**Hand-over after the visit to the leasing firm**

They place machines with small packaging, foam-insert and upholstery shops for a year or two, then move them on. They want a flatbed CNC knife cutter. Operators change often, the air is full of foam and card dust, and maintenance gets skipped.

- **Volume:** 300 machines a year.
- **Work:** sheets up to 1600 x 2500 mm must be cut and creased anywhere on that area in one loading. Foam is up to 25 mm thick. A load of stock weighs up to 100 kg. Thin cloth and card must lie flat and stay put, including after neighbouring pieces are cut free.
- **Handling:** finished pieces must reach the operator's end without anyone leaning over the bed. Sheets slide across from benches 900 mm high, so the bed must match.
- **Speed and accuracy:** at least 1000 mm/s along and across. Outlines within 0.5 mm.
- **Space:** a bay 4.2 m long and 3.6 m wide. This includes the operator's controls, everything that moves at the ends of its travel, and any doors open.
- **Mass:** 1000 kg at most, the limit of their forklift.
- **Supply:** 380 V three-phase from a 32 A socket, 11 kW. No compressed air on site.
- **Safety:** a stop control within reach from every corner and from the operator's controls. Stopping to IEC 60204-1, category 1. The machine must also stop when someone reaches into the path of its moving parts.
- **Upkeep:** whatever needs regular cleaning or adjusting must be reachable from outside, without taking the bed apart.
- **Price:** they will pay about €18,000 a machine, so our own cost has to sit well below that.

Processes and suppliers are open.

# The design

## What the work asks of the machine

I assume 100 N of drag on the blade, 200 N of creasing force and 5 m/s² of acceleration. I estimate the moving bridge at 125 kg, of which the head is 28 kg. The stock adds 1000 N, spread over the bed.

## Move the bridge, not the sheet

A moving table sweeps twice the sheet's length, 5 m, and the bay has 4.2 m. So the bed stands still and a bridge travels over it.

Cutting and creasing could share one tool holder with a changer. Two lift modules, 136 mm apart, cost a second set of servos and extra cross travel, but need no tool change. Between its limit switches the carriage moves 1740 mm, so both tools reach 1740 - 136 = 1604 mm. Along the bed the switches leave 2526 mm.

## Holding soft sheets and getting them out

Clamps hold only edges, and cut pieces come loose. Vacuum through porous felt also acts on pieces that are cut free. The felt is also a conveyor, which brings the work to the front, where a bevelled guard lifts it off.

The bed has four zones, each with a valve. One zone has 1904 holes of 1.5 mm, drawn as 476 of 3 mm, or 3365 mm². With all of them bare, 530 m³/h passes at 44 m/s, which keeps about 3 kPa. Four open zones would keep only 0.2 kPa. On a 500 x 500 piece, 3 kPa presses with 750 N; at a friction of 0.3 that resists 225 N. The felt will take some of this, so it needs a test. A relief valve opens at 250 mbar when everything is covered.

A solid 24 mm aluminium deck weighs 1.78 x 2.96 x 0.024 x 2700 = 341 kg. Two 2 mm skins on a 20 mm honeycomb core, with edge bars, weigh about 83 kg. The difference decides whether the forklift can lift the machine. Shim packs level each panel.

## Straight rails on a welded frame

Milling seats on a 3 m weldment needs stress relief and a large gantry mill. Instead, each side's rail and rack sit on a ground steel bar. Jack screws level the bar, then epoxy fills the 3.4 mm under it. This serves the price.

Rail and rack rows are nearly 3 m long, so their tapped holes come from one full-length jig, and M5 screws pass through 6 mm holes.

An edge strip roofs each rail against dust. The bridge reaches out sideways under it, which puts its risers 95 mm outboard of the rails. The Y rack's teeth point down.

## Driving the axes

A 25 mm ball screw with a 22 mm root, 2.5 m between supports, whirls at about 430 rpm. With a 20 mm lead, 1000 mm/s needs 3000 rpm. Racks have no such limit. Both bridge sides are driven, because one-sided drive would yaw blocks that are only 116 mm apart.

| Axis | Need | Rated drive | Carried by |
|---|---|---|---|
| Bridge | 125 x 5 + 100 = 725 N | 2 x 2.4 N m x 5 x 0.9 / 0.0191 m = 1130 N | four 17.8 kN blocks |
| Carriage | 28 x 5 + 100 = 240 N | 1.3 x 5 x 0.9 / 0.0191 = 306 N | four 11.4 kN blocks |
| Lift | 200 N at most; about 50 N of weight helps | 0.64 x 2π x 0.9 / 0.005 = 724 N | 5 kN screw, four 4.61 kN blocks |
| Steering | 100 N x 3 mm = 0.3 N m | 0.32 x 4 x 0.9 = 1.15 N m | two preloaded 6.1 kN bearings |
| Felt | 350 N x 0.052 m = 18 N m | 24 N m | pillow blocks |

The bridge motors lie inside the hollow beam, whose cell is 88 mm wide for an 80 mm motor. Outboard, they would add about 175 mm a side. With the console moved out to keep its gap, some 10 mm of the bay would be left for covers. A one-to-one belt runs down to each pinion. At peak, 1.7 kN drives each pinion, 24 mm from the shoulder of its 16 mm seat. With the helical teeth's side and end thrust, that bends the C45 shaft with about 49 N m, or 122 MPa before torsion and notch effects. Its fatigue strength with both has to be worked out before release.

The beam's flanges alone give about 4.5 million mm⁴. Over 2105 mm between risers, the head's 275 N bends it by 0.17 mm at most; twist comes on top.

## The knife

A plain drag knife pushes soft foam ahead of it. An eccentric therefore strokes the blade 1.6 mm, 18,000 times a minute. About 70 g strokes, giving 0.07 x 0.0008 x 1885² = 199 N. Counterweights cancel half.

The motor stands still and only barrel, blade and foot steer, so its cable never winds up. A sprung acetal foot holds the foam down. At the bottom stop the blade still clears the deck by 1.5 mm.

## Materials and processes at 300 a year

| Pieces | Material | Process and what it asks |
|---|---|---|
| Frame | S235 tube and plate | sawn, laser-cut, welded; rivet nuts go in after coating |
| Guide bars | S235 | sawn, ground, jig-drilled |
| Covers, cabinet, console | mostly DC01, 1 to 2 mm | laser, deburring, since raw edges cut hands, then folding; some welded |
| Head and module covers | 5052 | laser, deburring, folding; saves moving mass |
| Beam, edge strips, collectors, beam tray | 6063 | extrusion; constant section |
| Shoes, risers, carriage, slides, holders | 6061 | milling; a round and a diamond pin locate risers, shoes and end plates |
| Pinion shafts; tool sleeves | C45; 42CrMo4 | turning, ground seats |
| Piston, rod, blade bar | 7075 | turning or milling; light for the stroke |
| Arm caps | ABS | injection moulding; one shape fits all four corners, 1200 a year |

Rails, racks, servos, reducers, belts, bearings, blower, valves and switchgear are bought. Both travel axes share one pinion type.

## Cables, pipes and stopping

One energy chain runs along the right side and one behind the beam. PVC pipes link the zones to a filter and the blower.

Five stop buttons and two light beams act on a stop relay. The drives brake first; 0.2 s later their torque is cut. At 3390 N peak, the bridge stops from 1200 mm/s in 1.2² / (2 x 27) = 27 mm, about 45 ms.

## Building and servicing it

Weld and coat the frame, then bed the bars. Fit blower, return rollers, pipes, deck, feed rollers and felt. Slide in the cabinet, wired on a bench. Lower the bridge onto its blocks, then add side covers, chains, head and end covers. The console is set up last.

The filter has a hatch in the rear panel. Two nuts there tension and steer the felt. A screwed hatch in the right cheek opens onto the feed motor's screws, which tension its belt; without it, the panel that carries the main switch would have to come off. A hand lubricator oils the bridge blocks; carriage and lift blocks need separate greasing.

## Check against the brief

| Target | Verdict |
|---|---|
| 1600 x 2500 mm, both tools | met: 1604 x 2526 mm between switches; only 4 mm to spare across, so switches and sheet must be set with care |
| 25 mm foam | met for room: 30 mm passes, with 2 mm under the blade bar; cut quality to be tested |
| 100 kg stock | motor sufficient; felt grip to be tested |
| Hold-down | to be tested; at 3 kPa, 100 N shifts any piece under 100 / (0.3 x 3000) = 0.11 m², so bare holes round small pieces must be masked |
| Foam and card dust | to be tested; the beam's rack and rails lie open, and need a cover if they clog |
| Pieces delivered to the operator | to be tested on thin cloth |
| Bed at 900 mm | met: felt top 900; the side strips stand 2 mm higher |
| 1000 mm/s | met: 3000 rpm / 60 / 5 x 120 mm a turn = 1200 mm/s on both axes |
| Outlines within 0.5 mm | to be tested; the rack meshes are adjustable |
| Bay 4.2 x 3.6 m | length to be checked again with the curtains and bumpers, which may reach past both ends; without them 3.71 x 3.24 m, doors open, cable chain at its rear end |
| 1000 kg | the pieces add up to some 900 to 950 kg without curtains, bumpers and larger dampers, which must fit into the rest; to be weighed |
| 380 V, 32 A, 11 kW, no compressed air | voltage and plug match, and nothing needs compressed air; power missed with all at full rating: motor ratings and 120 W at 24 V add up to 10.5 kW, and at an efficiency of 0.9 the blower's losses alone make that 11.3 kW. The controller must cap the drives' power, or the blower be smaller; input then to be measured |
| Stop controls | met: four corners, each button 0.12 m in, and console |
| Category 1 stop | arranged so; to be tested |
| Stop on reaching in | missed in part: the knife motor leads the front beam by 75 mm, the beams see only 80 mm above the felt, and nothing senses a person beside the bridge's outer ends. Light curtains as high as the head must replace the beams, leading the knife motor in front and the beam tray behind by the full stopping distance plus the way a reaching hand covers meanwhile, and the outer ends need pressure-sensitive bumpers; both depths are to be worked out with the relay's delay |
| Outside upkeep | met for vacuum filter, felt and feed belt; the cabinet fan's dust mat lies behind the right front door, its removal to be tried; missed for the bridge and steering belts, which need covers off. Hatches alone don't help there: the bridge's pulley flanges, 65 mm across, reach over the screw heads on their 70 mm circle, and the steering motors stand in front of their tension screws. How a key gets past them has to be worked out, and locked hatches must then open onto those screws; access for greasing the carriage and lift blocks to be tested |
| Price | not costed; parts and labour must be added up against the €18,000 before release; bedded bars, folded covers and shared bought parts serve it |

Weak spots that stay open:

- The two dampers at each end absorb a coasting bridge (90 J into 100 J) with the head near the middle. With the head at one side, one of them gets (97 / 2 + 28 x 0.96) x 1.2² / 2 = 54 J and is rated for 50 J. They don't absorb a bridge still driven at peak force. Each must give way to one for at least 1.25 x (54 + 3390 / 2 x 0.03) = 131 J over 30 mm, the quarter being for motor rotors, curtains and bumpers, with stop blocks and screws recalculated to suit.
- The knife leaves about 100 N of shake; its effect on the cut must be measured, and the stroking parts lightened if it shows.
- Its third bearing is pressed on through the motor's own bearings; the seat must be eased to a sliding fit and glued, or the shaft held while pressing.
- The steering die block has 0.04 mm of play in its slot, or 0.04 / 10 x 3 = 0.01 mm at the blade's edge; wear will add to it and needs a running test.
- The carriage chain bends 9.5 mm cables at 75 mm, so they must be rated for under eight diameters.
- The outboard risers load the rail blocks with a roll moment, to be checked with the supplier.

## A bridge that can still hit someone

The model that follows has none of the new curtains, bumpers or dampers, nor the hatches for the bridge and steering belts. All four hold up its release.

design.py (build123d, millimetres) builds the pieces and their assembly, and ends with product, the parts list, where each made piece names the folder of its shop programs. Its other words: bodies: what moves as one, the first standing still; joins: how the copies of a body hold; joints: a tree, each at 0 in the pose drawn; stops: copies that meet at the end of a range; loops: pins that close a linkage; couples: gears, screws, belts and cables; springs: their two ends; cables: drawn only; order: each copy with the way it comes from, and how far; show: about six seconds of the product at work; carries: the load of its use; yearly: how many are made in a year; spec: the ratings, loads, sizes and flows of such a product; drives: what moves each axis; tools: tool points with their payload; tolerances: datums, sizes and fits that matter, by piece. Part 1 of 7:

FILE: design.py
"""Flatbed knife cutter, 1600 x 2500, with a felt conveyor, two tool modules and a console.

x runs across the bed, y along it away from the operator, z up. A pair (a, b) is a span along one axis.
"""
import cmath
import functools
import math
from collections import namedtuple
from contextlib import contextmanager

from build123d import *


X, Y, Z = Vector(1, 0, 0), Vector(0, 1, 0), Vector(0, 0, 1)
ADD, CUT, KEEP = Mode.ADD, Mode.SUBTRACT, Mode.INTERSECT
Tube = namedtuple("Tube", "w h wall")
Guide = namedtuple("Guide", "w h pitch m hole sink top gap block_w block_l along across deep")
Servo = namedtuple("Servo", "frame pilot circle m flange length shaft reach")
Reducer = namedtuple("Reducer", "motor pilot circle m length shaft reach")
Belt = namedtuple("Belt", "pitch width depth cord back")
Bearing = namedtuple("Bearing", "bore outside width")
Device = namedtuple("Device", "w h d")
Damper = namedtuple("Damper", "m body stroke cap out")

# ---- Standard sizes
PITCH = {3: 0.5, 4: 0.7, 5: 0.8, 6: 1, 8: 1.25, 10: 1.5, 16: 2}  # ISO 261, coarse
CLEAR = {3: 3.4, 4: 4.5, 5: 5.5, 6: 6.6, 8: 9, 10: 11}  # ISO 273, medium
SINK, SUNK_HEAD = {3: 6.5, 4: 8, 5: 10, 6: 11, 8: 15}, 2.24 * 6  # counterbores for ISO 4762; the head of ISO 10642 M6
KEYS = {16: (5, 3, 20), 20: (6, 3.5, 25)}  # DIN 6885 by shaft: width, depth in the shaft, length
BUTTON_HOLE, BUTTON_THREAD, CONTACTS_L, CONTACT_PITCH = 22.3, 22, 42, (10, 18)  # IEC 60947-5-1
CLINCH_HOLE, RIVET_HOLE, RIVET_SINK = {3: 4.2, 4: 5.4, 5: 6.4}, {5: 7, 6: 9}, 0.5  # self-clinching nuts in sheet, rivet nuts in tube
THIN, SHEET, HEAVY, PLATE, DRAFT, LEAD_IN = 1, 1.5, 2, 6, 0.55, 0.5
TIGHT, PRESS, SLIP = 0.01, 0.02, 0.04  # on a diameter: a bearing's seat, a press or push fit, a running fit
B6004, B6810, B6806, B6802, B688 = Bearing(20, 42, 12), Bearing(50, 65, 7), Bearing(30, 42, 7), Bearing(15, 24, 5), Bearing(8, 16, 5)
SWIVEL = Bearing(6, 15, 10)  # a pair of 719/6
DOWEL_D, DOWEL_L, DOWEL_IN = 6, 16, 11  # ISO 2338; so far it is pressed in
DIAMOND_LAND, DIAMOND_ANGLE = 1, 60  # a diamond pin's head: the width of its lands and the angle between its flanks
RAIL_20 = Guide(20, 17.5, 60, 5, 6, 8.5, 30, 4.6, 44, 77.5, 36, 32, 6)
RAIL_15 = Guide(15, 15, 60, 4, 4.5, 5.3, 28, 4.3, 34, 61.4, 26, 26, 6)
RAIL_MINI = Guide(15, 10, 40, 3, 3.5, 4.5, 16, 4, 32, 42, 20, 25, 4)
SERVO_750, SERVO_400 = Servo(80, 70, 90, 6, 8, 125, 19, 35), Servo(60, 50, 70, 5, 7, 110, 14, 30)
SERVO_200, SERVO_100 = Servo(60, 50, 70, 5, 7, 112, 14, 30), Servo(40, 30, 46, 4, 5, 90, 8, 25)
KNIFE_MOTOR = Servo(44, 34, 50, 4, 5, 112, 8, 45)
REDUCER_80, REDUCER_60 = Reducer(SERVO_750, 60, 70, 6, 95, 20, 48), Reducer(SERVO_400, 40, 52, 5, 75, 16, 45)
REDUCTION, LEAD_GLAND, SOCKET_BACK = 5, 8, 12  # a motor's socket lies this far from its rear end
BELT_8M, BELT_3M = Belt(8, 20, 3.4, 0.69, 2.2), Belt(3, 9, 1.2, 0.38, 1.2)
PULLEY_TEETH, PULLEY_BACK, PULLEY_L, BUSH_D = 24, 10, 36, 38
MODULE, PINION_TEETH, RACK_PITCH = 1.5, 24, 5  # helical, 120 mm a turn
HELIX = math.acos(math.pi * MODULE / RACK_PITCH)
FLANK = math.atan(math.tan(math.radians(20)) / math.cos(HELIX))
PINION_R, PINION_W, PINION_HUB, PINION_BORE = PINION_TEETH * RACK_PITCH / math.tau, 20, 14, 16
RACK_W, RACK_H, RACK_HOLES, RACK_EDGE, RACK_SINK = 22, 25, 120, 9, 5.5
RACK_HOLE_D = 6  # for M5, with room for the pitch error of a long row
PINION_TURN = 360 / (PINION_TEETH * RACK_PITCH)  # degrees a millimetre
SENSOR_D, SENSOR_PITCH, SENSOR_L, LIMIT_L, LIMIT_OUT, HOME_GAP, INDEX_GAP, BEAM_SENSOR_OUT = 8, 1, 30, 40, 2, 1, 28, 4.5

# ---- Deck and conveyor
TOP, FELT_T, FELT_HALF = 900, 4, 880
SKIN, CORE, DECK_BAR, DECK_HALF, ZONE, DECK_Y = 2, 20, 20, 890, 740, -10
DECK_Z = TOP - FELT_T - 2 * SKIN - CORE
ZONES_Y = [DECK_Y + (k - 1.5) * ZONE for k in range(4)]
COLLECTOR_Y, PANEL_WAYS = 100, (1, -1, 1, -1)  # every other panel is turned round, which keeps the pipes clear of cabinet and take-up
BRANCHES_Y = [y + way * COLLECTOR_Y for y, way in zip(ZONES_Y, PANEL_WAYS)]
DECK_BOLTS_X, DECK_SHIM = (-750, -250, 250, 750), 5
SUCTION_D, SUCTION_PITCH, SUCTION_GRID = 3, 50, (34, 14)
CELL = 116  # honeycomb cells are drawn ten times their size
COLLECTOR_W, COLLECTOR_H, COLLECTOR_LIP, COLLECTOR_HALF = 100, 60, 20, 820
ROLLER_D, ROLLER_WALL, ROLLER_HALF, ROLLERS_Y = 100, 3, 888, (-1565, 1640)
JOURNAL_X, JOURNAL_D, JOURNAL_END, DISCS_X = 750, 25, 940, (760, 880)
IDLER_D, HANGER_X = 60, 905
IDLER_AT, CARRIER_AT, TAKE_UP_AT, SNUB_AT = (-1230, 642), (205, 590), (1190, 608), (1090, 672)  # y and z of the return run's rollers
TAKE_UP, TAKE_UP_FLATS, TAKE_UP_HALF, DRAW_SCREW = (-15, 60), 17, 932, 220  # the felt doubles back here, so 60 takes up 120, or 1.7 % of the loop
PILLOW_X, PILLOW_L, PILLOW_W, PILLOW_H, PILLOW_BASE, PILLOW_BOLTS, PILLOW_RING = 920, 127, 38, 33.3, 14, 95, (-12.7, 18.3)  # UCP204
LUG_Y, JACK_Z = (1548, 1558), 820
FEED_CENTRES, FEED_SLOPE, FEED_X, FEED_PULLEY_X, FEED_CIRCLE = 504, 40, 930, 976, 104
FEED_WAY = Vector(0, math.cos(math.radians(FEED_SLOPE)), -math.sin(math.radians(FEED_SLOPE)))
GUARD_ALONG, GUARD_OVER, GUARD_END = (-18, 175), (44, 47), -1397  # from the roller's axis, along and over the belt

# ---- Welded frame
SIDE_TUBE, CROSS_TUBE, LEG_TUBE = Tube(80, 100, 4), Tube(60, 60, 2.5), Tube(50, 100, 3)
SILL_TUBE, END_TUBE, BEARER_TUBE, POST_TUBE = Tube(50, 80, 2), Tube(60, 60, 2), Tube(60, 40, 3), Tube(40, 40, 2.5)
INSIDE, FRAME_END, LEG_Y, LEG_Z, SILL_Z, CROSS_HALF = 895, 1712, 1325, 135, 105, 925
FRAME_TOP = DECK_Z - DECK_SHIM - CROSS_TUBE.h
ROLLER_Z = FRAME_TOP + PLATE + PILLOW_H  # the vacuum draws the felt the last 0.3 down onto the deck
FEED_AT = Vector(FEED_X, ROLLERS_Y[0], ROLLER_Z) + FEED_WAY * FEED_CENTRES
SIDE_Z, SIDE_OUT = FRAME_TOP - SIDE_TUBE.h, INSIDE + SIDE_TUBE.w
LEG_X, BASE_X, BASE_Y = INSIDE + LEG_TUBE.w / 2, INSIDE + LEG_TUBE.w, LEG_Y + LEG_TUBE.h / 2
CROSS_Y = [DECK_Y + y for y in (DECK_BAR - 2 * ZONE, -ZONE, 0, ZONE, 2 * ZONE - DECK_BAR)]
END_RAIL_Z, END_SCREWS_X = LEG_Z + CROSS_TUBE.h / 2, (-780, -260, 260, 780)
BEARER_TOP, POST_TOP = SILL_Z + BEARER_TUBE.h, 590
FOOT_X, FOOT_D, FOOT_PLATE = 908, 105, 15
GUIDE_W, GUIDE_H, GUIDE_L, GUIDE_Y, RAIL_X = 45, 25, 3000, 40, 957.5  # a ground bar, levelled and bedded in resin, in place of a gantry-milled seat
GUIDE_BAR, GUIDE_GROUND, GUIDE_BOLTS, GUIDE_JACKS_X, GUIDE_SINK = 22, 0.4, 420, (-16, 6), 14
GUIDE_TOP, RACK_X = FRAME_TOP + GUIDE_H, RAIL_X + GUIDE_W / 2
Y_RAIL_L, Y_RACK_L = 2940, 2880
Y_ROW_POSITION = 0.6  # the zone's diameter for the tapped holes of rail and rack
STOP_L, STOP_W, STOP_H, STOP_SCREWS, BUFFER_Z, LIMIT_Z, DAMPER_PITCH = 25, 45, 52, 32, 38, 20, 1.5
Y_DAMPER, X_DAMPER = Damper(20, 100, 30, 10, 65), Damper(14, 80, 16, 8, 34)  # at 1200 mm/s the bridge brings 90 J to two of them, the head 20 J to one
Y_WARNING, LIMIT_LUG_X, LIMIT_GAP = 50, 914, 2  # the y limit switches trip this far ahead of the dampers; braking takes 25

# ---- Vacuum
BRANCH_D, MAIN_D, PIPE_WALL, BRANCH_L = 50, 75, 2.5, 120
FITTING = {BRANCH_D: (27, 31, 58), MAIN_D: (39, 44, 86)}  # ISO 727 sockets: centre to pipe end, depth, outside
VALVE_HALF, DROP_X, BRANCH_Z = 35, -915, 677
ELBOW_STEP = BRANCH_L + 2 * FITTING[BRANCH_D][0]
STUB_X, MAIN_Z = DROP_X + ELBOW_STEP, BRANCH_Z - ELBOW_STEP
VALVE_X = DROP_X + FITTING[BRANCH_D][0] + BRANCH_L + VALVE_HALF
MAIN_X = VALVE_X + VALVE_HALF + BRANCH_L + FITTING[MAIN_D][0]
MOUNT_H, PORT_X, PORT_Y, PORT_Z, BLOWER_FEET = 20, -160, 76, 78, (140, 195)
BLOWER_Y, BLOWER_Z = DECK_Y + PORT_Y, BEARER_TOP + MOUNT_H
INLET_Y, OUTLET_Y, SUCTION_Z = BLOWER_Y + PORT_Y, BLOWER_Y - PORT_Y, BLOWER_Z + PORT_Z
STUB_L, SLEEVE_GAP, ADAPTER_L = 90, 6, 76
FILTER_Y = BRANCHES_Y[-1] + FITTING[BRANCH_D][0] + STUB_L + FITTING[MAIN_D][0]
CAN_D, CAN_Y, CAN_INLET, CAN_FOOT, CAN_SCREWS = 165, (-76, 96), 86, -88, [(-20, 75), (20, 75)]
PORT_D, PORT_PITCH = 75.18, 2.309  # ISO 228, G2-1/2
SILENCER_L, EXHAUST_D, EXHAUST_LAP, EXHAUST_R, EXHAUST_X, EXHAUST_SCREWS = 190, 80, 30, 100, -800, 110
SADDLE_EARS, PIPE_POSTS_X, BEARERS_Y = 55, MAIN_X - (MAIN_D + POST_TUBE.w) / 2, (BLOWER_Y - BLOWER_FEET[1], BLOWER_Y + BLOWER_FEET[1])

# ---- Covers
END, OUTER, INNER, CAP_TOP = 1720, 1020, 890, 902
FACE = OUTER - HEAVY  # the black panels' face, behind the white rims
CAP_X, CAP_W = (OUTER + INNER) / 2, OUTER - INNER - 2 * HEAVY
CAP_SEAMS, CAP_R, REAR_R, CHEEK_R = (-1570, 1550), 70, 45, 55
SEAM_Z, CHEEK_Z, TRIM_Z, HEEL_Y, SLANT = 672, 182, 650, -1227, 60
RIM, END_RIM, SLANT_RIM, INSET, GAP = 30, 20, 35, 8, 0.5
BADGE_Z, BADGE_Y = 580, (-620, -515)
CHEEK_BACK = -BASE_Y - 3
CAP_SCREWS, CAP_SCREW_Z, CHEEK_SCREW_X, CHEEK_SCREWS_Z, SIDE_SCREWS_Z = 94, 733, 978, (274, 588), (219, 663)
STOP_BUTTON_Y, SWITCHES_Y, SWITCHES_Z = 1615, -1625, (620, 560, 485)
BAND_Z, BAND_SCREW_Z, BAND_SCREWS_Y = (655, 766), 785, (40, 500, 900, 1300)
STRIP_OUT, STRIP_LIP, STRIP_WALL, STRIP_SCREW_Z, STRIP_SCREWS = 1015, 884, 3, 880, 200
SKIRT_SCREW_X, SKIRT_SCREWS_Y, SIDE_SCREWS_Y = 930, (-1200, -200, 200, 1200), (25, LEG_Y)
GROMMET_HOLE, SWITCH_WIRES = 14, (-1240, 400)
NOSE_EDGE, NOSE_TOP, NOSE_Z, NOSE_RAIL_Y, NOSE_RIBS_X = -1582, 898, 669, -1668, (-860, -290, 290, 860)
NOSE_BEVEL, NOSE_LAND = 20, 0.2
FRONT_PANEL_TOP, REAR_PANEL_TOP, PANEL_SCREWS_Z = 662, 738, (300, 560)
DOOR_W, DOOR_H, DOOR_D, DOOR_Z, HINGE_X, HINGE_OFF, HINGE_END, LOCK_IN, DOOR_LAP = 530, 410, 12 + SHEET, 395, 820, 5.5, 60, 62, 28
CENTRE_SCREWS = (500, 320)
FANS_X, FAN_Z, FAN_HOLES, FAN_FLANGE, GLAND_AT, PLUG_D, PLUG_AT = (200, 500), 420, 105, 5, (-360, 260), 70, (0, 1520)
HATCH, HATCH_Z, HATCH_SCREWS = 200, 295, (226, 170)
FEED_HATCH, FEED_HATCH_SCREWS = 96, 114
MAIN_SWITCH_AT, MAIN_SWITCH_SCREWS, MAINS_HOLE, MAINS_WIRES = (-1500, 610), 48, 22, ((-1200, 345), (-1240, 295))

# ---- Bridge, where it stands
BEAM_Y, BEAM_Z, BEAM_HALF, STEP_Y, STEP_Z = (-185, -45), (965, 1085), 1118, -125, 1068
BEAM_BOLTS_Y = (-177, -73)
BEAM_END_BOLTS = [(BEAM_BOLTS_Y[0], 976), (BEAM_BOLTS_Y[0], 1057), (BEAM_BOLTS_Y[1], 976), (BEAM_BOLTS_Y[1], 1074)]
X_RAILS_Z, X_RAIL_L, X_RACK_L, X_RACK_X, X_TRAVEL = (980, 1055), 2100, 1880, -50, 885
X_ROW_POSITION = 0.4  # the zone's diameter for the rails' tapped holes
SUPPORT_Y, SUPPORT_L, Y_BLOCKS, RISER_X, SUPPORT_SCREWS = -154, 194, 116, (1040, 1065), (-80, -28, 28, 80)
SHOE_X, RISER_DOWELS_Y, END_DOWELS = RAIL_X - 23, (-157, -93), 108
SHOE_Z = (GUIDE_TOP + RAIL_20.top, GUIDE_TOP + RAIL_20.top + 15)
Y_TRAVEL = [GUIDE_Y - SUPPORT_Y + e * (GUIDE_L / 2 - STOP_L - Y_DAMPER.out - SUPPORT_L / 2) for e in (-1, 1)]
Y_LIMITS = [GUIDE_Y + e * (GUIDE_L / 2 - STOP_L - Y_DAMPER.out - Y_WARNING) for e in (-1, 1)]
END_PLATE_T, SHIM, DRIVE_Y, Y_CENTRES, BELT_SLOTS, MESH_SLOTS = 12, 3, -125, 224, 5, 2
PINION_Z = FRAME_TOP + MODULE - PINION_R
Y_MOTOR_Z = PINION_Z + Y_CENTRES
Y_LEAD_X = BEAM_HALF - SHIM - REDUCER_80.length - SERVO_750.length - LEAD_GLAND
LEAD_HOLE_X, COUPLER_X, COUPLER_Y, COUPLERS_Z, COUPLER_L, COUPLER_EAR = 845, 950, -20, (1012, 1044), 100, 17
HOUSING_D, HOUSING_L, HOUSING_LIP, HOUSING_CIRCLE = 68, 92, 4, 56
SHROUD_L, SHROUD_GAP = 76, 3
ARM_Y, ARM_L, ARM_PLATE, ARM_STUD, ARM_CAP = -160, 480, 3, 40, 37
ARM_X = (BEAM_HALF + END_PLATE_T, BEAM_HALF + END_PLATE_T + ARM_PLATE + ARM_STUD + SHEET)
ARM_STUDS = [(y, z) for y in (-172, -88, 172) for z in (997, 1064)]
ARM_CAP_WALL, ARM_CAP_TONGUE, ARM_CAP_SCREW, ARM_CAP_SCREWS, ARM_WIRES = 2.5, (4.6, 8.8), 10, 40, ((-205, 1018), (35, 1045))
LIGHT_DROP = 45  # the light beams lie as low as the caps allow, 80 over the felt
Y_PULLEY_X = ARM_X[0] + 1
HOOD_X, HOOD_Z, HOOD_L, HOOD_R, HOOD_SCREWS_Z, HOOD_FLOOR_SCREWS = (1068, 1172), 742, 202, 16, (790, 930), 140

# ---- Energy chains: width, height, radius of the bend, pitch and number of the links
Chain = namedtuple("Chain", "w h r pitch links")
X_CHAIN, Y_CHAIN = Chain(85, 30, 75, 43, 28), Chain(90, 40, 130, 80, 25)
CHAIN_WALL, CHAIN_LEAF, CHAIN_BAR, TOW_BAR, CHAIN_ROOM, CHAIN_BACKLASH = 5, 2.4, 3, 4, 2.5, 3
X_CHAIN_Y, X_TRAY_Z, X_TRAY_BACK, X_TRAY_SCREWS, X_TRAY_SCREW_Z = 3, 960, 58, (-1000, -600, -200, 200, 600, 1000), 980
X_TRAY_HOLE_D = 5  # for M4, with room for the pitch error of a long row
Y_CHAIN_X, Y_CHAIN_Y, Y_TRAY_Z, Y_TRAY_T, Y_TRAY_SCREW_Z, SKIRT_SLOT_Y = 1084, 90, 400, 3, 432, -150
DUCT_X, BOX_X, BOX_SCREWS_X, BOX_SCREW_Z = 1038, 790, (820, 1000, 1060, 1110), 1018
DUCT_SCREWS = [(-22, 978), (36, 978)]
HUBS_X, HUB_Z, OILER_Z = (1005, 870), 1058, 860
HYBRID, Y_HYBRID, TRUNK, LEAD_D, MAINS_D, LANE = 9.5, 11.5, 6, 3, 15, 10.5  # the small and large servos' cables, signal trunks, sensor leads, mains; the pitch in the x chain
LAYERS, CHAIN_SHELF = (5, -8), -3  # in the y chain a shelf parts the servo cables from the trunks; heights in the lower run
Run = namedtuple("Run", "d off")  # a cable to the bridge, and its place across the y chain
RUNS = [Run(HYBRID, -34), Run(HYBRID, -23.5), Run(HYBRID, -13), Run(HYBRID, -2.5), Run(TRUNK, -9), Run(TRUNK, -1), Run(HYBRID, 8),
        Run(Y_HYBRID, 20), Run(Y_HYBRID, 33), Run(TRUNK, -19), Run(TRUNK, -29)]

# ---- Head; x from its middle
HEAD_X, HEAD_HALF, HEAD_Y, HEAD_Z, EAR_Y = 55, 136, (-237, -90), (1095, 1336), -285
HEAD_SCREW, BRACKET_HALF = (-172, 1296), HEAD_HALF - SHEET - GAP / 2
CARRIAGE_HALF, CARRIAGE_Z, X_BLOCKS = 133, (948, 1325), 166
CARRIAGE_Y = (BEAM_Y[0] - RAIL_15.top - 15, BEAM_Y[0] - RAIL_15.top)
X_STOP = X_TRAVEL + CARRIAGE_HALF + X_DAMPER.out + STOP_L / 2
SHELF_Z, SHELF_SCREWS_X, SHELF_BACK_X, X_MOTOR_X = (1097, 1109), (-85, -50, 0, 50, 85), (-105, -70), -80
X_MOTOR_Y = STEP_Y - RACK_H + MODULE - PINION_R
MESH_PLATE, MESH_SCREWS, MESH_WINDOW = (92, 66), (76, 44), 52
TOW_SCREWS, FLAG_X = [(-35, -118), (-10, -118)], 122
MODULES_X, MODULE_HALF, MODULE_FRONT, MODULE_Z, MODULE_R = (-68, 68), 66, -310, (1133, 1334), 25
TOOL_X, TOOL_Y, LIFT_Y, LIFT, PLUNGE, LEAD = -19, -350, -273, (-12.5, 49), -11, 5  # x from a module's middle
Z_RAILS, Z_RAIL_L, Z_RAIL_Z, Z_BLOCKS_Z, Z_HOME = 84, 180, 1040, (985, 1062), 1122
LIFT_Z, LIFT_W, LIFT_FLOOR, LIFT_SCREWS, LIFT_SCREWS_Z, COUPLING_Z = (1135, 1208), 62, 1149, 44, (1163, 1186), 1164
SUPPORT_CIRCLE, NUT_CIRCLE, MODULE_SCREW_Z, LIFT_GRIP = 35, 32, 1143, 12
SLIDE_Y = (CARRIAGE_Y[0] - RAIL_MINI.top - 12, CARRIAGE_Y[0] - RAIL_MINI.top)
SLIDE_Z, SLIDE_HALF, SLIDE_STOP_SCREWS = (CARRIAGE_Z[0] - LIFT[0], LIFT_Z[0] - LIFT[1]), 60, [centre + x for centre in MODULES_X for x in (-15, 15)]
HOLDER_W, HOLDER_Z, HOLDER_LIP, RETAINER_SCREWS, INDEX_Z = 76, (980, 1060), 4, 60, 1020
HOLDER_SCREWS = [(-27, 1014), (-27, 1033), (27, 995), (27, 1045)]
HOLDER_DOWELS, LIFT_DOWELS_Z, LIFT_GROOVE = [(-16, 1023), (27, 1023)], (1150, 1195), 6
STEER_TEETH, STEER_CENTRES, STEER_ANGLE, STEER_BELT_Z, STEER_PLATE = (18, 72), 90.8, 49, 1071.5, 8
STEER_WAY = X.rotate(Axis.Z, STEER_ANGLE)
STEER_AT = Vector(TOOL_X, TOOL_Y) + STEER_WAY * STEER_CENTRES
STEER_SCREWS_X = (20, 42)
SOCKET_D, SLEEVE_TOP, COLLAR_THREAD, CLOCK_Z, TOOL_FLANGE = 40, 1097, (48, 1.5), 1089, (46, 4)  # tool socket 40 H7; off its notch a tool stands 10 high, out of the collar's reach
LIFT_SOCKET_Z, TOOL_LEAD_X, TOOL_LEAD_AT, INDEX_LEAD_AT = LIFT_Z[1] + SERVO_200.length - SOCKET_BACK, 36, (-280, 1255), (54, -258.7)
HEAD_SOCKETS, HEAD_TRUNK = [(u, 15) for u in (27, 9, -9, -27)], (0, -16)
HEAD_BOARD, HEAD_BOARD_AT, BRACKET_Z, BRACKET_SCREWS_X = (90, 50), (60, 1258), (1228, 1288), (-120, -25, 120)

# ---- Tools; heights as they sit in their sockets
TIP = TOP - PLUNGE - 0.2  # 0.2 into the felt when plunged; on the bottom stop and at full throw it is still 1.5 over the deck
TOOL_LOAD, WHEEL_D, FORK_GAP, KNOB_Z = 3, 38, 12, (1112, 1160)  # the wheel passes through the socket
CRANK_Z, THROW, ROD_L, ROD_T = 1150, 0.8, 42, 6
CASE_HALF, CASE_Y, CASE_Z, CASE_CIRCLE, OIL_Y = 25, (-28, 25), (1108, 1178), 42, -8
WEB_Y, WEIGHT_Y, WEB_FLAT, WEB_CUT, WEIGHT_FLAT, SHAFT_FLAT = (-12, -4), (4, 11), 5, 8.2, 6, 3.5  # two counterweights balance all that turns and half of what strokes
BAR_D, BAR_Z, BLADE_SEAT, BLADE_SCREW_Z, PISTON_D = 12, (944, 1084), 962, 950, 20
DIE_BLOCK, BAR_SLOT_Z, STROKE_ROOM, HARD_COAT = (10, 6, 8), (971, 1048), 3, 0.03  # hard anodising adds 0.03 to a diameter
NOSE_D, BARREL_Z, BUSHES_Z, GUIDE_PIN_Z = 26, (958, 1045), (958, 1058), 977
PRESSER_Z, PRESSER_TRAVEL = (931, 985), 33
SOLE_Z, SOLE_D, GLIDE_D, GLIDE_RISE, GLIDE_THREAD, GLIDE_GRIP = 909, 32, 60, 10, (32, 1), 7
SPRING_D, SPRING_WIRE, SPRING_FREE = 33, 2, 66
STAY_TOP, STAY_FOOT = [(-6, 1171), (6, 1171)], [(-20, 1030), (-20, 1044)]

# ---- Electrical cabinet
GEAR_Y, GEAR_X, GEAR_Z, GEAR_POSTS_X, ROW_Z, LOOM_Y, LOOM_Z = -1140, (-870, 690), (200, 590), (-850, -120, 455), 450, -1312, 300
GEAR_FACE, SEAL_T, CABINET_LIP, CABINET_FLANGE, CABINET_SCREWS_X = GEAR_Y - HEAVY, 4, 12, 24, (-800, -500, -160, 250, 660)
CABINET_Y = (SEAL_T - BASE_Y, GEAR_FACE)  # 98 is free in front of the drives, for their plugs
VENT, VENT_HOLE, VENT_SCREWS, INTAKE_AT, OUTLET_AT = 130, 100, 116, (570, -1235), (-1220, 470)
SIDE_ENTRY, REAR_ENTRY, ENTRY_PITCH = ((-1358, -1225), (235, 365)), ((-85, 185), (231, 259)), 14
FEED_ENTRY, MAINS_ENTRY, SWITCH_ENTRIES = (LOOM_Y, 346), (-1342, 252), [(SWITCH_WIRES[0], z) for z in (354, 346, 338)]
REAR_CABLES = {"stop": [LEAD_D] * 4, "limit": [LEAD_D] * 4, "valve": [4] * 4, "earth": [4], "blower": [12], "fan": [LEAD_D] * 2, "console": [9, 7]}
POST_HOLES_Z = (230, MAIN_Z - SADDLE_EARS, MAIN_Z + SADDLE_EARS)
DRIVE, DRIVER, CONTROLLER, SUPPLY, FILTER = Device(50, 160, 135), Device(34, 160, 90), Device(150, 160, 50), Device(115, 160, 50), Device(60, 160, 85)
BREAKER, CONTACTOR, RELAY, TERMINALS = Device(72, 84, 76), Device(45, 84, 95), Device(23, 84, 115), Device(50, 84, 50)
THREE_POLES, ONE_POLE, HUB, OILER = Device(54, 84, 76), Device(18, 84, 76), Device(30, 100, 18), Device(70, 100, 60)
KNIFE_SUPPLY, ISOLATOR = Device(63, 160, 115), Device(70, 70, 70)
DRIVES_X = (-60, 10, 80, 150, 220, 350, 420, 490)  # each stands behind an opening
DRIVER_X, KNIFE_SUPPLY_X, CONTROLLER_X, SUPPLY_X, FILTER_X = 552, 620, -190, -375, -485
DIN_X, DIN_L, DIN_Z = -680, 290, (ROW_Z, 290)
DIN_GEAR = {"stop relay": (0, 113, RELAY), "blower contactor": (0, 78, CONTACTOR), "second contactor": (0, 32, CONTACTOR), "main breaker": (0, -28, BREAKER), "terminals": (0, -90, TERMINALS),
            "fuses": (1, 118, ONE_POLE), "beam relay": (1, 95, RELAY), "supply breaker": (1, 70, ONE_POLE), "blower breaker": (1, 33, THREE_POLES), "drives breaker": (1, -22, THREE_POLES),
            "first contactor": (1, -75, CONTACTOR)}  # rail, place on it, size
MAINS_GLAND, LINK_GLAND, PLINTH_GLAND_Z = 25, 20, 40
EARTH_X, EARTH_Z, STRAP_Z, DOOR_STUD_X, EARTH_LUG, EARTH_STACK = -815, 545, 450, 200, 22, (1, 1.7, 2.7)
VALVE_SOCKETS, VALVE_SUPPLY, VALVE_INPUTS = [(u, -30) for u in (-39, -13, 13, 39)], (-45, 30), (20, 30)
VALVE_BOARD, VALVE_BOARD_AT, BOARD_EDGE, BOARD_T, STANDOFF = (130, 80), (-400, 275), 5, 1.6, 8

# ---- Console; x from its middle
CONSOLE_X, CONSOLE_Y, PLINTH_W, PLINTH_H, COLUMN_W = 1658, (-1465, -1065), 616, 100, 410
SOLE_L, SOLE_T, ANCHORS, ANCHOR_Y, ANCHOR_HOLE, PLINTH_GLANDS_X = 200, 15, 240, -1220, 15, (0, 45)
COLUMN_Y, COLUMN_SEAM = (CONSOLE_Y[0] + 5, CONSOLE_Y[1] - 5), 40
DESK_W, DESK_Z, DESK_TOP, DESK_KNEE, DESK_FRONT, DESK_CHIN, DESK_SLOPE, DESK_R = 500, 943, 1090, -1315, -1524, 888, 28, 22
DESK_WAY = Vector(0, -math.cos(math.radians(DESK_SLOPE)), -math.sin(math.radians(DESK_SLOPE)))
SCREEN, SCREEN_DOWN, DESK_SCREWS_X, DESK_SCREW_Z = (218, 162), 118, (-180, 0, 180), 958
TROUGH_L, TROUGH_W, TROUGH_H = 610, 78, 22
KEYBOARD_Z, KEYBOARD_Y, KEYBOARD_X, KEYBOARD_T, GUSSETS = 875, -1685, 405, 4, 390
CONSOLE_DOOR, CONSOLE_DOOR_Z = (310, 566), 448
DIAL_AT, PORT_AT, DESK_STOP_AT = (-1488, 972), (-1502, 915), (-1250, 1010)


# ======== Features that the pieces share

def mid(span):
    return (span[0] + span[1]) / 2


def about(size, centre=0):
    return centre - size / 2, centre + size / 2


def grid(u, v):
    return [(a, b) for a in about(u) for b in about(v)]


def square_on(circle):
    """Four places on a bolt circle, at 45 degrees."""
    return grid(circle / math.sqrt(2), circle / math.sqrt(2))


def row(length, pitch):
    count = int((length - 20) // pitch) + 1
    return [(k - (count - 1) / 2) * pitch for k in range(count)]


def at(origin, z=Z, x=None):
    return Location(Plane(origin=origin, x_dir=x, z_dir=z))


def moved(place, spots):
    return [(place * Pos(Vector(p))).position for p in spots]


def outline(points):
    """A sketch through the corners (u, v); (u, v, r) is rounded."""
    corners, edges = [], []
    for before, here, after in zip(points[-1:] + points[:-1], points, points[1:] + points[:1]):
        a, b, c = (Vector(*p[:2]) for p in (before, here, after))
        if len(here) > 2 and here[2]:
            u, v, r = (a - b).normalized(), (c - b).normalized(), here[2]
            half = math.acos(u.dot(v)) / 2
            corners.append((b + u * (r / math.tan(half)), b + (u + v).normalized() * (r / math.sin(half) - r), b + v * (r / math.tan(half))))
        else:
            corners.append((b,))
    for here, after in zip(corners, corners[1:] + corners[:1]):
        if len(here) == 3:
            edges.append(Edge.make_three_point_arc(*here))
        if (after[0] - here[-1]).length > 1e-6:
            edges.append(Edge.make_line(here[-1], after[0]))
    return Face(Wire(edges))


def rect(us, vs, r=0):
    return outline([(us[0], vs[0], r), (us[1], vs[0], r), (us[1], vs[1], r), (us[0], vs[1], r)])


def slot(u, v, d, along_u=0, along_v=0):
    return rect(about(d + along_u, u), about(d + along_v, v), d / 2)


def folded(points, t):
    """The section of bent sheet. The points follow one face, with the metal on their left; inside radii are t, or the third number."""
    ways = [(Vector(*b[:2]) - Vector(*a[:2])).normalized() for a, b in zip(points, points[1:])]
    near, far = [], []
    for p, a, b in zip(points, ways[:1] + ways, ways + ways[-1:]):
        q = Vector(*p[:2]) + Z.cross(a + b) * (t / (1 + a.dot(b)))
        r, turn = p[2] if len(p) > 2 else t, a.cross(b).Z
        near.append((p[0], p[1], r + t * (turn > 0) if abs(turn) > 1e-9 else 0))
        far.append((q.X, q.Y, r + t * (turn < 0) if abs(turn) > 1e-9 else 0))
    return outline(near + far[::-1])


def wrapped(wheels, out):
    """The outline of a belt round the wheels (u, v, r), listed anticlockwise, so far outside them; a wheel on its back has a negative r."""
    normals, edges = [], []
    for a, b in zip(wheels, wheels[1:] + wheels[:1]):
        way = Vector(b[0] - a[0], b[1] - a[1])
        normals.append(math.atan2(way.Y, way.X) - math.acos((a[2] - b[2]) / way.length))

    def rim(wheel, angle):
        return Vector(wheel[0] + (wheel[2] + out) * math.cos(angle), wheel[1] + (wheel[2] + out) * math.sin(angle))

    for k, wheel in enumerate(wheels):
        start, sweep = normals[k - 1], (normals[k] - normals[k - 1]) % math.copysign(math.tau, wheel[2])
        edges.append(Edge.make_three_point_arc(*(rim(wheel, start + sweep * f) for f in (0, 0.5, 1))))
        edges.append(Edge.make_line(rim(wheel, normals[k]), rim(wheels[(k + 1) % len(wheels)], normals[k])))
    return Face(Wire(edges))


def prism(sketch, axis, span, mode=ADD):
    """Extrudes sketches over a span of x, y or z; they are drawn on the other two axes."""
    plane, way = {"x": (Plane.YZ, X), "y": (Plane.XZ, Y), "z": (Plane.XY, Z)}[axis]
    faces = sketch if isinstance(sketch, list) else [sketch]
    extrude([Pos(way * span[0]) * (plane * face) for face in faces], amount=span[1] - span[0], dir=way, mode=mode)


def block(xs, ys, zs, mode=ADD):
    with Locations((mid(xs), mid(ys), mid(zs))):
        Box(*(abs(b - a) for a, b in (xs, ys, zs)), mode=mode)


def tube(size, axis, span):
    prism(rect(about(size.w), about(size.h), 2 * size.wall), axis, span)
    prism(rect(about(size.w - 2 * size.wall), about(size.h - 2 * size.wall), size.wall), axis, span, CUT)


def boss(d, length, spots, way=Z, mode=ADD):
    with Locations(*[at(p, way) for p in spots]):
        Cylinder(d / 2, length, align=(Align.CENTER, Align.CENTER, Align.MIN), mode=mode)


def disc(d, zs, mode=ADD):
    boss(d, zs[1] - zs[0], [(0, 0, zs[0])], Z, mode)


def holes(d, depth, spots, way):
    boss(d, depth, spots, way, CUT)


def drilled(d, depth, spots, way):
    """Blind holes that end in the drill's point."""
    holes(d, depth, spots, way)
    with Locations(*[at(Vector(p) + way * depth, way) for p in spots]):
        Cone(d / 2, 0, 0.3 * d, align=(Align.CENTER, Align.CENTER, Align.MIN), mode=CUT)


def tapped(m, depth, spots, way):
    drilled(round(m - PITCH[m], 1), depth + 3 * PITCH[m], spots, way)
    holes(m, depth, spots, way)


def lead_in(d, spots, way, edge=LEAD_IN):
    with Locations(*[at(p, way) for p in spots]):
        Cone(d / 2 + edge, d / 2, edge, align=(Align.CENTER, Align.CENTER, Align.MIN), mode=CUT)


def rivet_holes(m, wall, spots, way):
    """Countersunk, so that the rivet nuts lie flush."""
    holes(RIVET_HOLE[m], wall, spots, way)
    lead_in(RIVET_HOLE[m], spots, way, RIVET_SINK)


def counterbored(m, sink, depth, spots, way):
    holes(CLEAR[m], depth, spots, way)
    holes(SINK[m], sink, spots, way)


def stepped(start, *steps, edge=0.5, inside=False):
    """A turned contour [(d, z), ...] from z = start through steps (d, to z), with its open corners chamfered."""
    sign, points = -1 if inside else 1, []
    for k, (d, end) in enumerate(steps):
        low, high = (sign * (d - steps[n][0]) > 2.5 * edge if 0 <= n < len(steps) else True for n in (k - 1, k + 1))
        if d:
            points += [(d - 2 * sign * edge, start), (d, start + edge)] if low and edge else [(d, start)]
            points += [(d, end - edge), (d - 2 * sign * edge, end)] if high and edge else [(d, end)]
        else:
            points += [(0, start), (0, end)]
        start = end
    return points


def turned(outside, inside=None, mode=ADD):
    inside = inside or [(0, outside[0][1]), (0, outside[-1][1])]
    revolve(Plane.XZ * outline([(d / 2, z) for d, z in outside + inside[::-1]]), Axis.Z, mode=mode)


def keyseat(d, z, mode=CUT):
    """The seat of a parallel key on the +x side of a shaft, or the key in it."""
    w, deep, length = KEYS[d]
    prism(slot(0, z, w, along_v=length - w), "x", (d / 2 - deep, d / 2 - deep + w), mode)


def keyed_bore(d, zs, tight=0):
    w, deep, _ = KEYS[d]
    disc(d - tight, zs, CUT)
    block((0, d / 2 - deep + w + 0.3), about(w + SLIP), zs, CUT)


def sector(r, angles, zs, mode=ADD):
    with Locations(Location((0, 0, zs[0]), (0, 0, angles[0]))):
        Cylinder(r, zs[1] - zs[0], angles[1] - angles[0], align=None, mode=mode)


# ======== The list of pieces

PIECES = {}
STEEL, SHEET_STEEL, ALU, ALU_SHEET, EXTRUSION = "mild steel S235", "steel DC01", "aluminium 6061-T6", "aluminium 5052-H32", "aluminium 6063-T6"
BLACK, CHARCOAL, GREY, WHITE = "#222224 paint", "#404043 paint", "#55565a paint", "#f4f4f4 paint"


def title(function):
    return function.__name__[5:].replace("_", " ").capitalize()


def listed(entry):
    def enter(function):
        PIECES[title(function)] = entry(function.__name__[5:])
        return functools.cache(function)
    return enter


def made(material, finish, **more):
    return listed(lambda folder: dict(folder=folder, material=material, finish=finish, **more))


def bought(name, material=None, finish=None, grams=None, **more):
    entry = dict(bought=name, material=material, finish=finish, grams=grams, **more)
    return listed(lambda _: {key: value for key, value in entry.items() if value})


def threads(d, depth, spots, way, male=False, pitch=None):
    return [{"male": male, "d": d, "pitch": pitch or PITCH[d], "from": list(Vector(p)), "to": list(Vector(p) + way * depth)} for p in spots]


def positions(spots, zone):
    """The holes of long rows, from the ends inward; each lies within a zone of this diameter."""
    return {"features": [{"at": list(p), "position": zone} for p in sorted(spots, key=lambda p: -math.hypot(*p[:2]))]}


# ======== Frame

def other_hand(piece):
    with BuildPart() as mirrored:
        mirror(piece, about=Plane.YZ)
    return mirrored.part


@made(STEEL, BLACK)
def make_right_side_beam():
    with BuildPart() as beam:
        tube(SIDE_TUBE, "y", about(2 * FRAME_END))
        holes(4, SIDE_TUBE.wall, [(SIDE_TUBE.w / 2, s * y, BAND_SCREW_Z - SIDE_Z - SIDE_TUBE.h / 2) for y in BAND_SCREWS_Y for s in (-1, 1)], -X)
        holes(10, SIDE_TUBE.wall, [(PILLOW_X - INSIDE - SIDE_TUBE.w / 2, y, SIDE_TUBE.h / 2) for roller in ROLLERS_Y for y in about(PILLOW_BOLTS, roller)], -Z)  # tapped with the pads
        holes(6, SIDE_TUBE.wall, moved(Pos(RAIL_X - INSIDE - SIDE_TUBE.w / 2, GUIDE_Y), guide_bolts(SIDE_TUBE.h / 2)), -Z)  # drilled in line after welding
    return beam.part


@made(STEEL, BLACK)
def make_left_side_beam():
    return other_hand(make_right_side_beam())


GUIDE_FACES, GUIDE_UNDER = (GUIDE_GROUND - GUIDE_W / 2, GUIDE_W / 2), GUIDE_GROUND - GUIDE_BAR
Y_RAIL_TAPS = [(0, y, 0) for y in row(Y_RAIL_L, RAIL_20.pitch)]
Y_RACK_TAPS = [(GUIDE_W / 2, y, -RACK_EDGE) for y in row(Y_RACK_L, RACK_HOLES)]


def guide_bolts(z):
    return [(mid(GUIDE_JACKS_X), y, z) for y in row(GUIDE_L, GUIDE_BOLTS)]


def guide_jacks(z):
    return [(x, y, z) for x in GUIDE_JACKS_X for y in row(GUIDE_L, GUIDE_BOLTS)]


@made(STEEL, "#b8babc paint")
def make_guide_bar():
    """The seats of rail and rack are ground. Each bolt draws it down onto two jack screws, which set height and twist to 0.05."""
    with BuildPart() as bar:
        block(GUIDE_FACES, about(GUIDE_L), (GUIDE_UNDER, 0))
        tapped(RAIL_20.m, 9, Y_RAIL_TAPS, -Z)
        tapped(6, 10, [(x, y, 0) for x, y in grid(STOP_SCREWS, GUIDE_L - STOP_L)], -Z)
        tapped(5, 10, Y_RACK_TAPS, -X)
        holes(CLEAR[6], GUIDE_BAR, guide_bolts(0), -Z)
        lead_in(CLEAR[6], guide_bolts(0), -Z, (GUIDE_SINK - CLEAR[6]) / 2)
        holes(6, GUIDE_BAR, guide_jacks(0), -Z)
    return bar.part


@bought("epoxy casting resin for bedding, poured, for a gap of 1 to 6", "resin", "black plastic", 700)
def make_guide_bedding():
    with BuildPart() as resin:
        block((GUIDE_FACES[0], SIDE_OUT - 2 * SIDE_TUBE.wall - RAIL_X + 1), about(GUIDE_L), (-GUIDE_H, GUIDE_UNDER))
        holes(CLEAR[6], GUIDE_H, guide_bolts(0) + guide_jacks(0), -Z)
    return resin.part


@made(STEEL, BLACK)
def make_cross_beam():
    with BuildPart() as beam:
        tube(CROSS_TUBE, "x", about(2 * CROSS_HALF))
        for d, way in ((CLEAR[6], -Z), (12, Z)):  # screw and key pass through the lower wall
            holes(d, CROSS_TUBE.wall, [Vector(x, y) - way * (CROSS_TUBE.h / 2) for x in DECK_BOLTS_X for y in about(DECK_BAR)], way)
    return beam.part


@made(SHEET_STEEL, BLACK)
def make_tube_cap():
    with BuildPart() as cap:
        prism(rect(about(CROSS_TUBE.w - 2), about(CROSS_TUBE.h - 2), 4), "x", about(HEAVY))
    return cap.part


@made(STEEL, BLACK)
def make_end_rail():
    with BuildPart() as rail:
        tube(END_TUBE, "x", about(2 * INSIDE))
        rivet_holes(5, END_TUBE.wall, [(x, 0, END_TUBE.h / 2) for x in END_SCREWS_X], -Z)
    return rail.part


@made(STEEL, BLACK)
def make_nose_rail_end():
    """It closes the rail, and hangs it under the side beam."""
    with BuildPart() as end:
        prism(rect(about(CROSS_TUBE.w), (NOSE_Z, SIDE_Z), 5), "x", (0, 10))
    return end.part


@made(STEEL, BLACK)
def make_nose_rib():
    low, top, front = NOSE_Z + CROSS_TUBE.h, NOSE_TOP - SHEET - GAP, HEAVY + SHEET + GAP - END
    with BuildPart() as rib:
        prism(outline([(NOSE_RAIL_Y + 25, low), (NOSE_EDGE - 36, top, 3), (front, top, CAP_R), (front, low)]), "x", about(3))
    return rib.part


@made(STEEL, BLACK)
def make_leg():
    with BuildPart() as leg:
        tube(LEG_TUBE, "z", (LEG_Z, SIDE_Z))
        rivet_holes(5, LEG_TUBE.wall, [(LEG_TUBE.w / 2, 0, z) for z in (*SIDE_SCREWS_Z, Y_TRAY_SCREW_Z)], -X)
        for e in (-1, 1):
            rivet_holes(5, LEG_TUBE.wall, [(0, e * LEG_TUBE.h / 2, z) for z in PANEL_SCREWS_Z], Y * -e)
        holes(CLEAR[10], LEG_TUBE.h, [(0, -LEG_TUBE.h / 2, TAKE_UP_AT[1])], Y)
    return leg.part


@made(STEEL, BLACK)
def make_side_post():
    with BuildPart() as post:
        tube(LEG_TUBE, "z", (SILL_Z + SILL_TUBE.h, SIDE_Z))
        rivet_holes(5, LEG_TUBE.wall, [(LEG_TUBE.w / 2, y, z) for y in about(2 * SIDE_SCREWS_Y[0]) for z in (*SIDE_SCREWS_Z, Y_TRAY_SCREW_Z)], -X)
    return post.part


@made(STEEL, BLACK)
def make_sill():
    with BuildPart() as sill:
        tube(SILL_TUBE, "y", about(2 * LEG_Y - LEG_TUBE.h))
        rivet_holes(5, SILL_TUBE.wall, [(SKIRT_SCREW_X - LEG_X, y, -SILL_TUBE.h / 2) for y in SKIRT_SCREWS_Y], Z)
    return sill.part


@made(STEEL, BLACK)
def make_bearer():
    with BuildPart() as bearer:
        tube(BEARER_TUBE, "x", about(2 * INSIDE))
        rivet_holes(6, BEARER_TUBE.wall, [(x, 0, BEARER_TUBE.h / 2) for x in about(2 * BLOWER_FEET[0])], -Z)
    return bearer.part


@made(STEEL, BLACK)
def make_inner_post():
    with BuildPart() as post:
        tube(POST_TUBE, "z", (BEARER_TOP, POST_TOP))
        rivet_holes(5, POST_TUBE.wall, [(POST_TUBE.w / 2, 0, z) for z in (*POST_HOLES_Z, *about(2 * SADDLE_EARS, SUCTION_Z))], -X)
    return post.part


@bought("tube end plug for tube 40 x 40 x 1-2.5", "HDPE", "black plastic", 9)
def make_post_plug():
    inside = POST_TUBE.w - 2 * POST_TUBE.wall
    with BuildPart() as plug:
        prism(rect(about(POST_TUBE.w), about(POST_TUBE.h), 2 * POST_TUBE.wall), "z", (0, 4))
        prism(rect(about(inside), about(inside), POST_TUBE.wall + 1), "z", (-14, 0))
        prism(rect(about(inside - 4), about(inside - 4), 2), "z", (-14, 1), CUT)
    return plug.part


@made(STEEL, BLACK)
def make_foot_plate():
    with BuildPart() as plate:
        prism(rect((-26, BASE_X - FOOT_X - 1), about(LEG_TUBE.h - 2), 5), "z", (-FOOT_PLATE, 0))
        disc(16, (-FOOT_PLATE, 0), CUT)
    return plate.part


def beam_plate(points):
    prism(outline(points), "y", about(PLATE))
    holes(5, PLATE, [(x, -PLATE / 2, CAP_SCREW_Z) for x in about(CAP_SCREWS, CAP_X)], Y)


@made(STEEL, BLACK)
def make_front_plate():
    out, low, top, toe, arm = FACE - 7, SIDE_Z - 7, FRAME_TOP + 7, CHEEK_SCREWS_Z[0] - 20, CHEEK_SCREW_X - 25
    with BuildPart() as plate:
        beam_plate([(INSIDE - 2, low, 3), (arm, low, 10), (arm, toe, 5), (out, toe, 5), (out, top, 3), (INSIDE - 2, top, 3)])
        holes(CLEAR[6], PLATE, [(CHEEK_SCREW_X, -PLATE / 2, z) for z in CHEEK_SCREWS_Z], Y)
    return plate.part


@made(STEEL, BLACK)
def make_rear_plate():
    out, low, top = FACE - 7, SIDE_Z - 7, FRAME_TOP + 7
    with BuildPart() as plate:
        beam_plate([(INSIDE - 2, low, 3), (out, low, 3), (out, top, 3), (INSIDE - 2, top, 3)])
    return plate.part


@made(STEEL, BLACK)
def make_pillow_pad():
    with BuildPart() as pad:
        prism(rect(about(PILLOW_W), about(PILLOW_L), 3), "z", (0, PLATE))
        holes(10, PLATE, [(0, y, 0) for y in about(PILLOW_BOLTS)], Z)
    return pad.part


@made(STEEL, BLACK)
def make_jack_lug():
    with BuildPart() as lug:
        prism(outline([(-14, FRAME_TOP), (14, FRAME_TOP), (14, JACK_Z + 14, 5), (-14, JACK_Z + 14, 5)]), "y", LUG_Y)
        holes(8, LUG_Y[1] - LUG_Y[0], [(0, LUG_Y[0], JACK_Z)], Y)
    return lug.part


def hanger(*heights):
    low = min(heights) - 20
    with BuildPart() as plate:
        prism(outline([(-25, SIDE_Z), (-25, low, 10), (25, low, 10), (25, SIDE_Z)]), "x", (0, PLATE))
        holes(CLEAR[8], PLATE, [(0, 0, z) for z in heights], X)
    return plate.part


@made(STEEL, BLACK)
def make_idler_hanger():
    return hanger(IDLER_AT[1], SNUB_AT[1])


@made(STEEL, BLACK)
def make_carrier_hanger():
    return hanger(CARRIER_AT[1])


@made(STEEL, BLACK)
def make_take_up_fork():
    (y, z), half = TAKE_UP_AT, (TAKE_UP_FLATS + GAP) / 2
    mouth, end = y + TAKE_UP[0] - 12, y + TAKE_UP[1] + 10
    with BuildPart() as fork:
        prism(outline([(mouth, z - 28, 6), (BASE_Y - LEG_TUBE.h, z - 28), (BASE_Y - LEG_TUBE.h, z + 28), (mouth, z + 28, 6),
                       (mouth, z + half, 3), (end, z + half, 3), (end, z - half, 3), (mouth, z - half, 3)]), "x", about(PLATE))
    return fork.part


@made(STEEL, BLACK)
def make_limit_lug():
    z = mid(SHOE_Z)
    with BuildPart() as lug:
        prism(outline([(-18, FRAME_TOP), (18, FRAME_TOP), (12, z + 12, 5), (-12, z + 12, 5)]), "x", (0, PLATE))
        holes(SENSOR_D + GAP, PLATE, [(0, 0, z)], X)
    return lug.part


@made(STEEL, BLACK)
def make_filter_bracket():
    front, back = CAN_SCREWS[0][1] - 15, BASE_Y - END_TUBE.h - FILTER_Y
    with BuildPart() as bracket:
        prism(outline([(-32, front, 6), (32, front, 6), (32, back), (-32, back)]), "z", (-PLATE, 0))
        holes(CLEAR[6], PLATE, CAN_SCREWS, -Z)
    return bracket.part

@made(STEEL, BLACK)
def make_feed_plate():
    leg = LEG_TUBE.h / 2 - LEG_Y - FEED_AT.Y
    with BuildPart() as plate:
        prism(outline([(leg, -60), (60, -60, 10), (60, 60, 10), (leg, 60)]), "x", (0, PLATE))
        prism([slot(0, 0, 40, 8)] + [slot(y, z, CLEAR[6], 8) for y, z in square_on(FEED_CIRCLE)], "x", (0, PLATE), CUT)  # slots tension the belt
    return plate.part


@made(STEEL, BLACK)
def make_belt_guard():
    """It roofs the feed belt, which runs along x."""
    (start, end), foot, out = GUARD_ALONG, GUARD_ALONG[1] - 44, STRIP_OUT - STRIP_WALL - 1
    with BuildPart() as guard:
        prism(outline([(start, RACK_X), (foot, RACK_X), (foot, SIDE_OUT), (end, SIDE_OUT), (end, out, 3), (start, out, 3)]), "y", GUARD_OVER)
    return guard.part


@made(STEEL, BLACK)
def make_guard_side():
    """It shuts the belt off from the rail."""
    with BuildPart() as wall:
        prism(outline([(GUARD_ALONG[0], GUARD_OVER[1]), (GUARD_ALONG[0], GUARD_OVER[0]), (24, -6, 5), (24, -29, 2), (96, 31, 2), (96, GUARD_OVER[1])]), "z", (RACK_X - 3, RACK_X))
    return wall.part


FOOT = "machine levelling foot M16 x 100, base 105, rubber pad, 800 kg"


@bought(FOOT, "steel", "#8a8a8c paint", 500)
def make_foot_base():
    with BuildPart() as base:
        disc(FOOT_D, (0, 36))
        fillet(base.edges().filter_by(GeomType.CIRCLE), 4)
    return base.part


@bought(FOOT, "steel", "black steel", 450, threads=threads(16, 90, [(0, 0, 60)], Z, male=True))
def make_foot_stud():
    with BuildPart() as stud:
        turned([(FOOT_D - 8, 36), (FOOT_D - 8, 39), (30, 50), (16, 50), (16, 149), (14, 150)])
        with BuildSketch(Plane.XY.offset(50)):
            RegularPolygon(9.5, 6, major_radius=False)
        extrude(amount=10)
    return stud.part


# ======== Deck and conveyor

def deck_bolts():
    return [(x, y) for x in DECK_BOLTS_X for y in about(ZONE - DECK_BAR)]


@made(ALU_SHEET, "aluminium")
def make_top_skin():
    openings = [place * Wire.make_circle(SUCTION_D / 2) for place in GridLocations(SUCTION_PITCH, SUCTION_PITCH, *SUCTION_GRID)]
    with BuildPart() as skin:
        prism(Face(rect(about(2 * DECK_HALF), about(ZONE)).outer_wire(), openings), "z", (0, SKIN))
    return skin.part


@made(ALU_SHEET, "aluminium")
def make_bottom_skin():
    with BuildPart() as skin:
        block(about(2 * DECK_HALF), about(ZONE), (0, SKIN))
        holes(40, SKIN, [(x, COLLECTOR_Y, 0) for x in row(2 * COLLECTOR_HALF - 60, 100)], Z)
        holes(CLEAR[6], SKIN, [(x, y, 0) for x, y in deck_bolts()], Z)
    return skin.part


@made(ALU, "aluminium")
def make_long_deck_bar():
    with BuildPart() as bar:
        block(about(2 * DECK_HALF), about(DECK_BAR), (0, CORE))
        holes(6, CORE, [(x, 0, 0) for x in DECK_BOLTS_X], Z)
    return bar.part


@made(ALU, "aluminium")
def make_short_deck_bar():
    with BuildPart() as bar:
        block(about(DECK_BAR), about(ZONE - 2 * DECK_BAR), (0, CORE))
        tapped(4, 11, [(DECK_BAR / 2, y, STRIP_SCREW_Z - DECK_Z - SKIN) for y in about(STRIP_SCREWS)], -X)
    return bar.part


@bought("slotted shim pack 18 x 30 for M6, leaves of 0.05 to 2, stacked to height", "stainless steel", "stainless steel", 16)
def make_deck_shim():
    """One at each bolt levels the deck against an indicator on the head."""
    with BuildPart() as pack:
        prism(rect(about(30), about(DECK_BAR - 2), 2), "z", (-DECK_SHIM, 0))
        prism(slot(15, 0, CLEAR[6], 30), "z", (-DECK_SHIM, 0), CUT)
    return pack.part


@bought("vented aluminium honeycomb core 20 thick, cut to size", "aluminium", "aluminium", 1200)
def make_honeycomb():
    wide, long, step = 2 * (DECK_HALF - DECK_BAR) - 2, ZONE - 2 * DECK_BAR - 2, CELL * math.cos(math.pi / 6)
    with BuildPart() as core:
        with BuildSketch():
            Rectangle(wide, long)
            with Locations(*[((i + 0.5) * step, (j + i % 2 / 2 + 0.25) * CELL) for i in range(-9, 9) for j in range(-4, 4)]):
                RegularPolygon(CELL / 2 - 1, 6, major_radius=False, mode=CUT)
        extrude(amount=CORE)
        prism([rect(about(30, (i + 0.5) * step), (0, 12)) for i in range(-9, 9)], "y", about(long), CUT)  # vents lead to the collector
    return core.part


def collector_section():
    half, lip = COLLECTOR_W / 2, COLLECTOR_W / 2 + COLLECTOR_LIP
    return folded([(-lip, -SHEET), (-half, -SHEET), (-half, -COLLECTOR_H), (half, -COLLECTOR_H), (half, -SHEET), (lip, -SHEET)], SHEET)


@made(EXTRUSION, "aluminium")
def make_collector():
    with BuildPart() as channel:
        prism(collector_section(), "x", about(2 * COLLECTOR_HALF))
        holes(BRANCH_D, SHEET, [(STUB_X, 0, -COLLECTOR_H)], Z)
    return channel.part


@made(ALU_SHEET, "aluminium")
def make_collector_end():
    with BuildPart() as end:
        block(about(SHEET), about(COLLECTOR_W + 8), (-COLLECTOR_H - 4, 0))
    return end.part


@made(STEEL, GREY)
def make_roller_tube():
    with BuildPart() as shell:
        disc(ROLLER_D, about(2 * ROLLER_HALF))
        disc(ROLLER_D - 2 * ROLLER_WALL, about(2 * ROLLER_HALF), CUT)
        for way in (X, Y):  # for the inner discs' plug welds
            holes(CLEAR[6], ROLLER_D, [Z * z - way * (ROLLER_D / 2) for z in about(2 * DISCS_X[0] + PLATE)], way)
    return shell.part


@made(STEEL, GREY)
def make_roller_disc():
    with BuildPart() as web:
        disc(ROLLER_D - 2 * ROLLER_WALL - 0.2, (0, PLATE))
        disc(JOURNAL_D + 0.2, (0, PLATE), CUT)
        holes(CLEAR[6], PLATE, [(x, 0, 0) for x in about(60)], Z)  # vents
    return web.part


def journal(end):
    return stepped(JOURNAL_X, (JOURNAL_D, PILLOW_X + PILLOW_RING[0]), (20 - PRESS, end), edge=1)


IDLE_JOURNAL, DRIVE_JOURNAL = journal(JOURNAL_END), journal(FEED_PULLEY_X + PULLEY_L)
FEED_KEY_X = FEED_PULLEY_X + PULLEY_L / 2


@made(STEEL, GREY)
def make_idle_journal():
    with BuildPart() as stub:
        turned(IDLE_JOURNAL)
    return stub.part


@made(STEEL, GREY)
def make_drive_journal():
    with BuildPart() as stub:
        end = DRIVE_JOURNAL[-1][1]
        turned(DRIVE_JOURNAL, [(0, JOURNAL_X), (0, end - 3), (3.5, end)])  # with a centre hole
        keyseat(20, FEED_KEY_X)
    return stub.part


PILLOW = "pillow block ball bearing unit UCP204, shaft 20, 33.3 high, bolts 95 apart"
RING_SCREWS = [(way * 10 + Z * 13.5, way) for way in (X.rotate(Axis.Z, -60), X.rotate(Axis.Z, 60))]


@bought(PILLOW, "cast iron", "#2c5a8c paint", 520)
def make_pillow_block():
    with BuildPart() as housing:
        prism(rect(about(PILLOW_L), about(PILLOW_W), 8), "x", (-PILLOW_H, PILLOW_BASE - PILLOW_H))
        prism(outline([(-PILLOW_H, -32), (32, -32, 32), (32, 32, 32), (-PILLOW_H, 32)]), "z", about(20))
        prism([slot(y, 0, 13, 5) for y in about(PILLOW_BOLTS)], "x", (-PILLOW_H, 0), CUT)
        turned([(29.2, -13), (29.2, -4), (36.2, 0), (29.2, 4), (29.2, 13)], mode=CUT)
    return housing.part


@bought(PILLOW, "bearing steel", "ground steel", 100, threads=[t for p, way in RING_SCREWS for t in threads(6, 4.5, [p], way)])
def make_pillow_ring():
    with BuildPart() as ring:
        turned([(29, PILLOW_RING[0]), (29, -4), (36, 0), (29, 4), (29, PILLOW_RING[1])])
        disc(20, PILLOW_RING, CUT)
        for p, way in RING_SCREWS:
            holes(6, 15, [Z * p.Z], way)
    return ring.part


IDLER, SNUB = "conveyor return roller 60 x 1776 on ball bearings, spindle tapped M8", "conveyor bend roller 60 x 3 x 1776 on ball bearings, spindle tapped M8"
TENSIONER = "conveyor take-up roller 60 x 3 x 1776 on ball bearings, spindle 20 with flats and M10 cross holes"
DRAW_SEATS = [(-8, 0, z) for z in about(2 * LEG_X)]
SPINDLE_THREADS = [t for s in (-1, 1) for t in threads(8, 18, [(0, 0, s * HANGER_X)], Z * -s)]
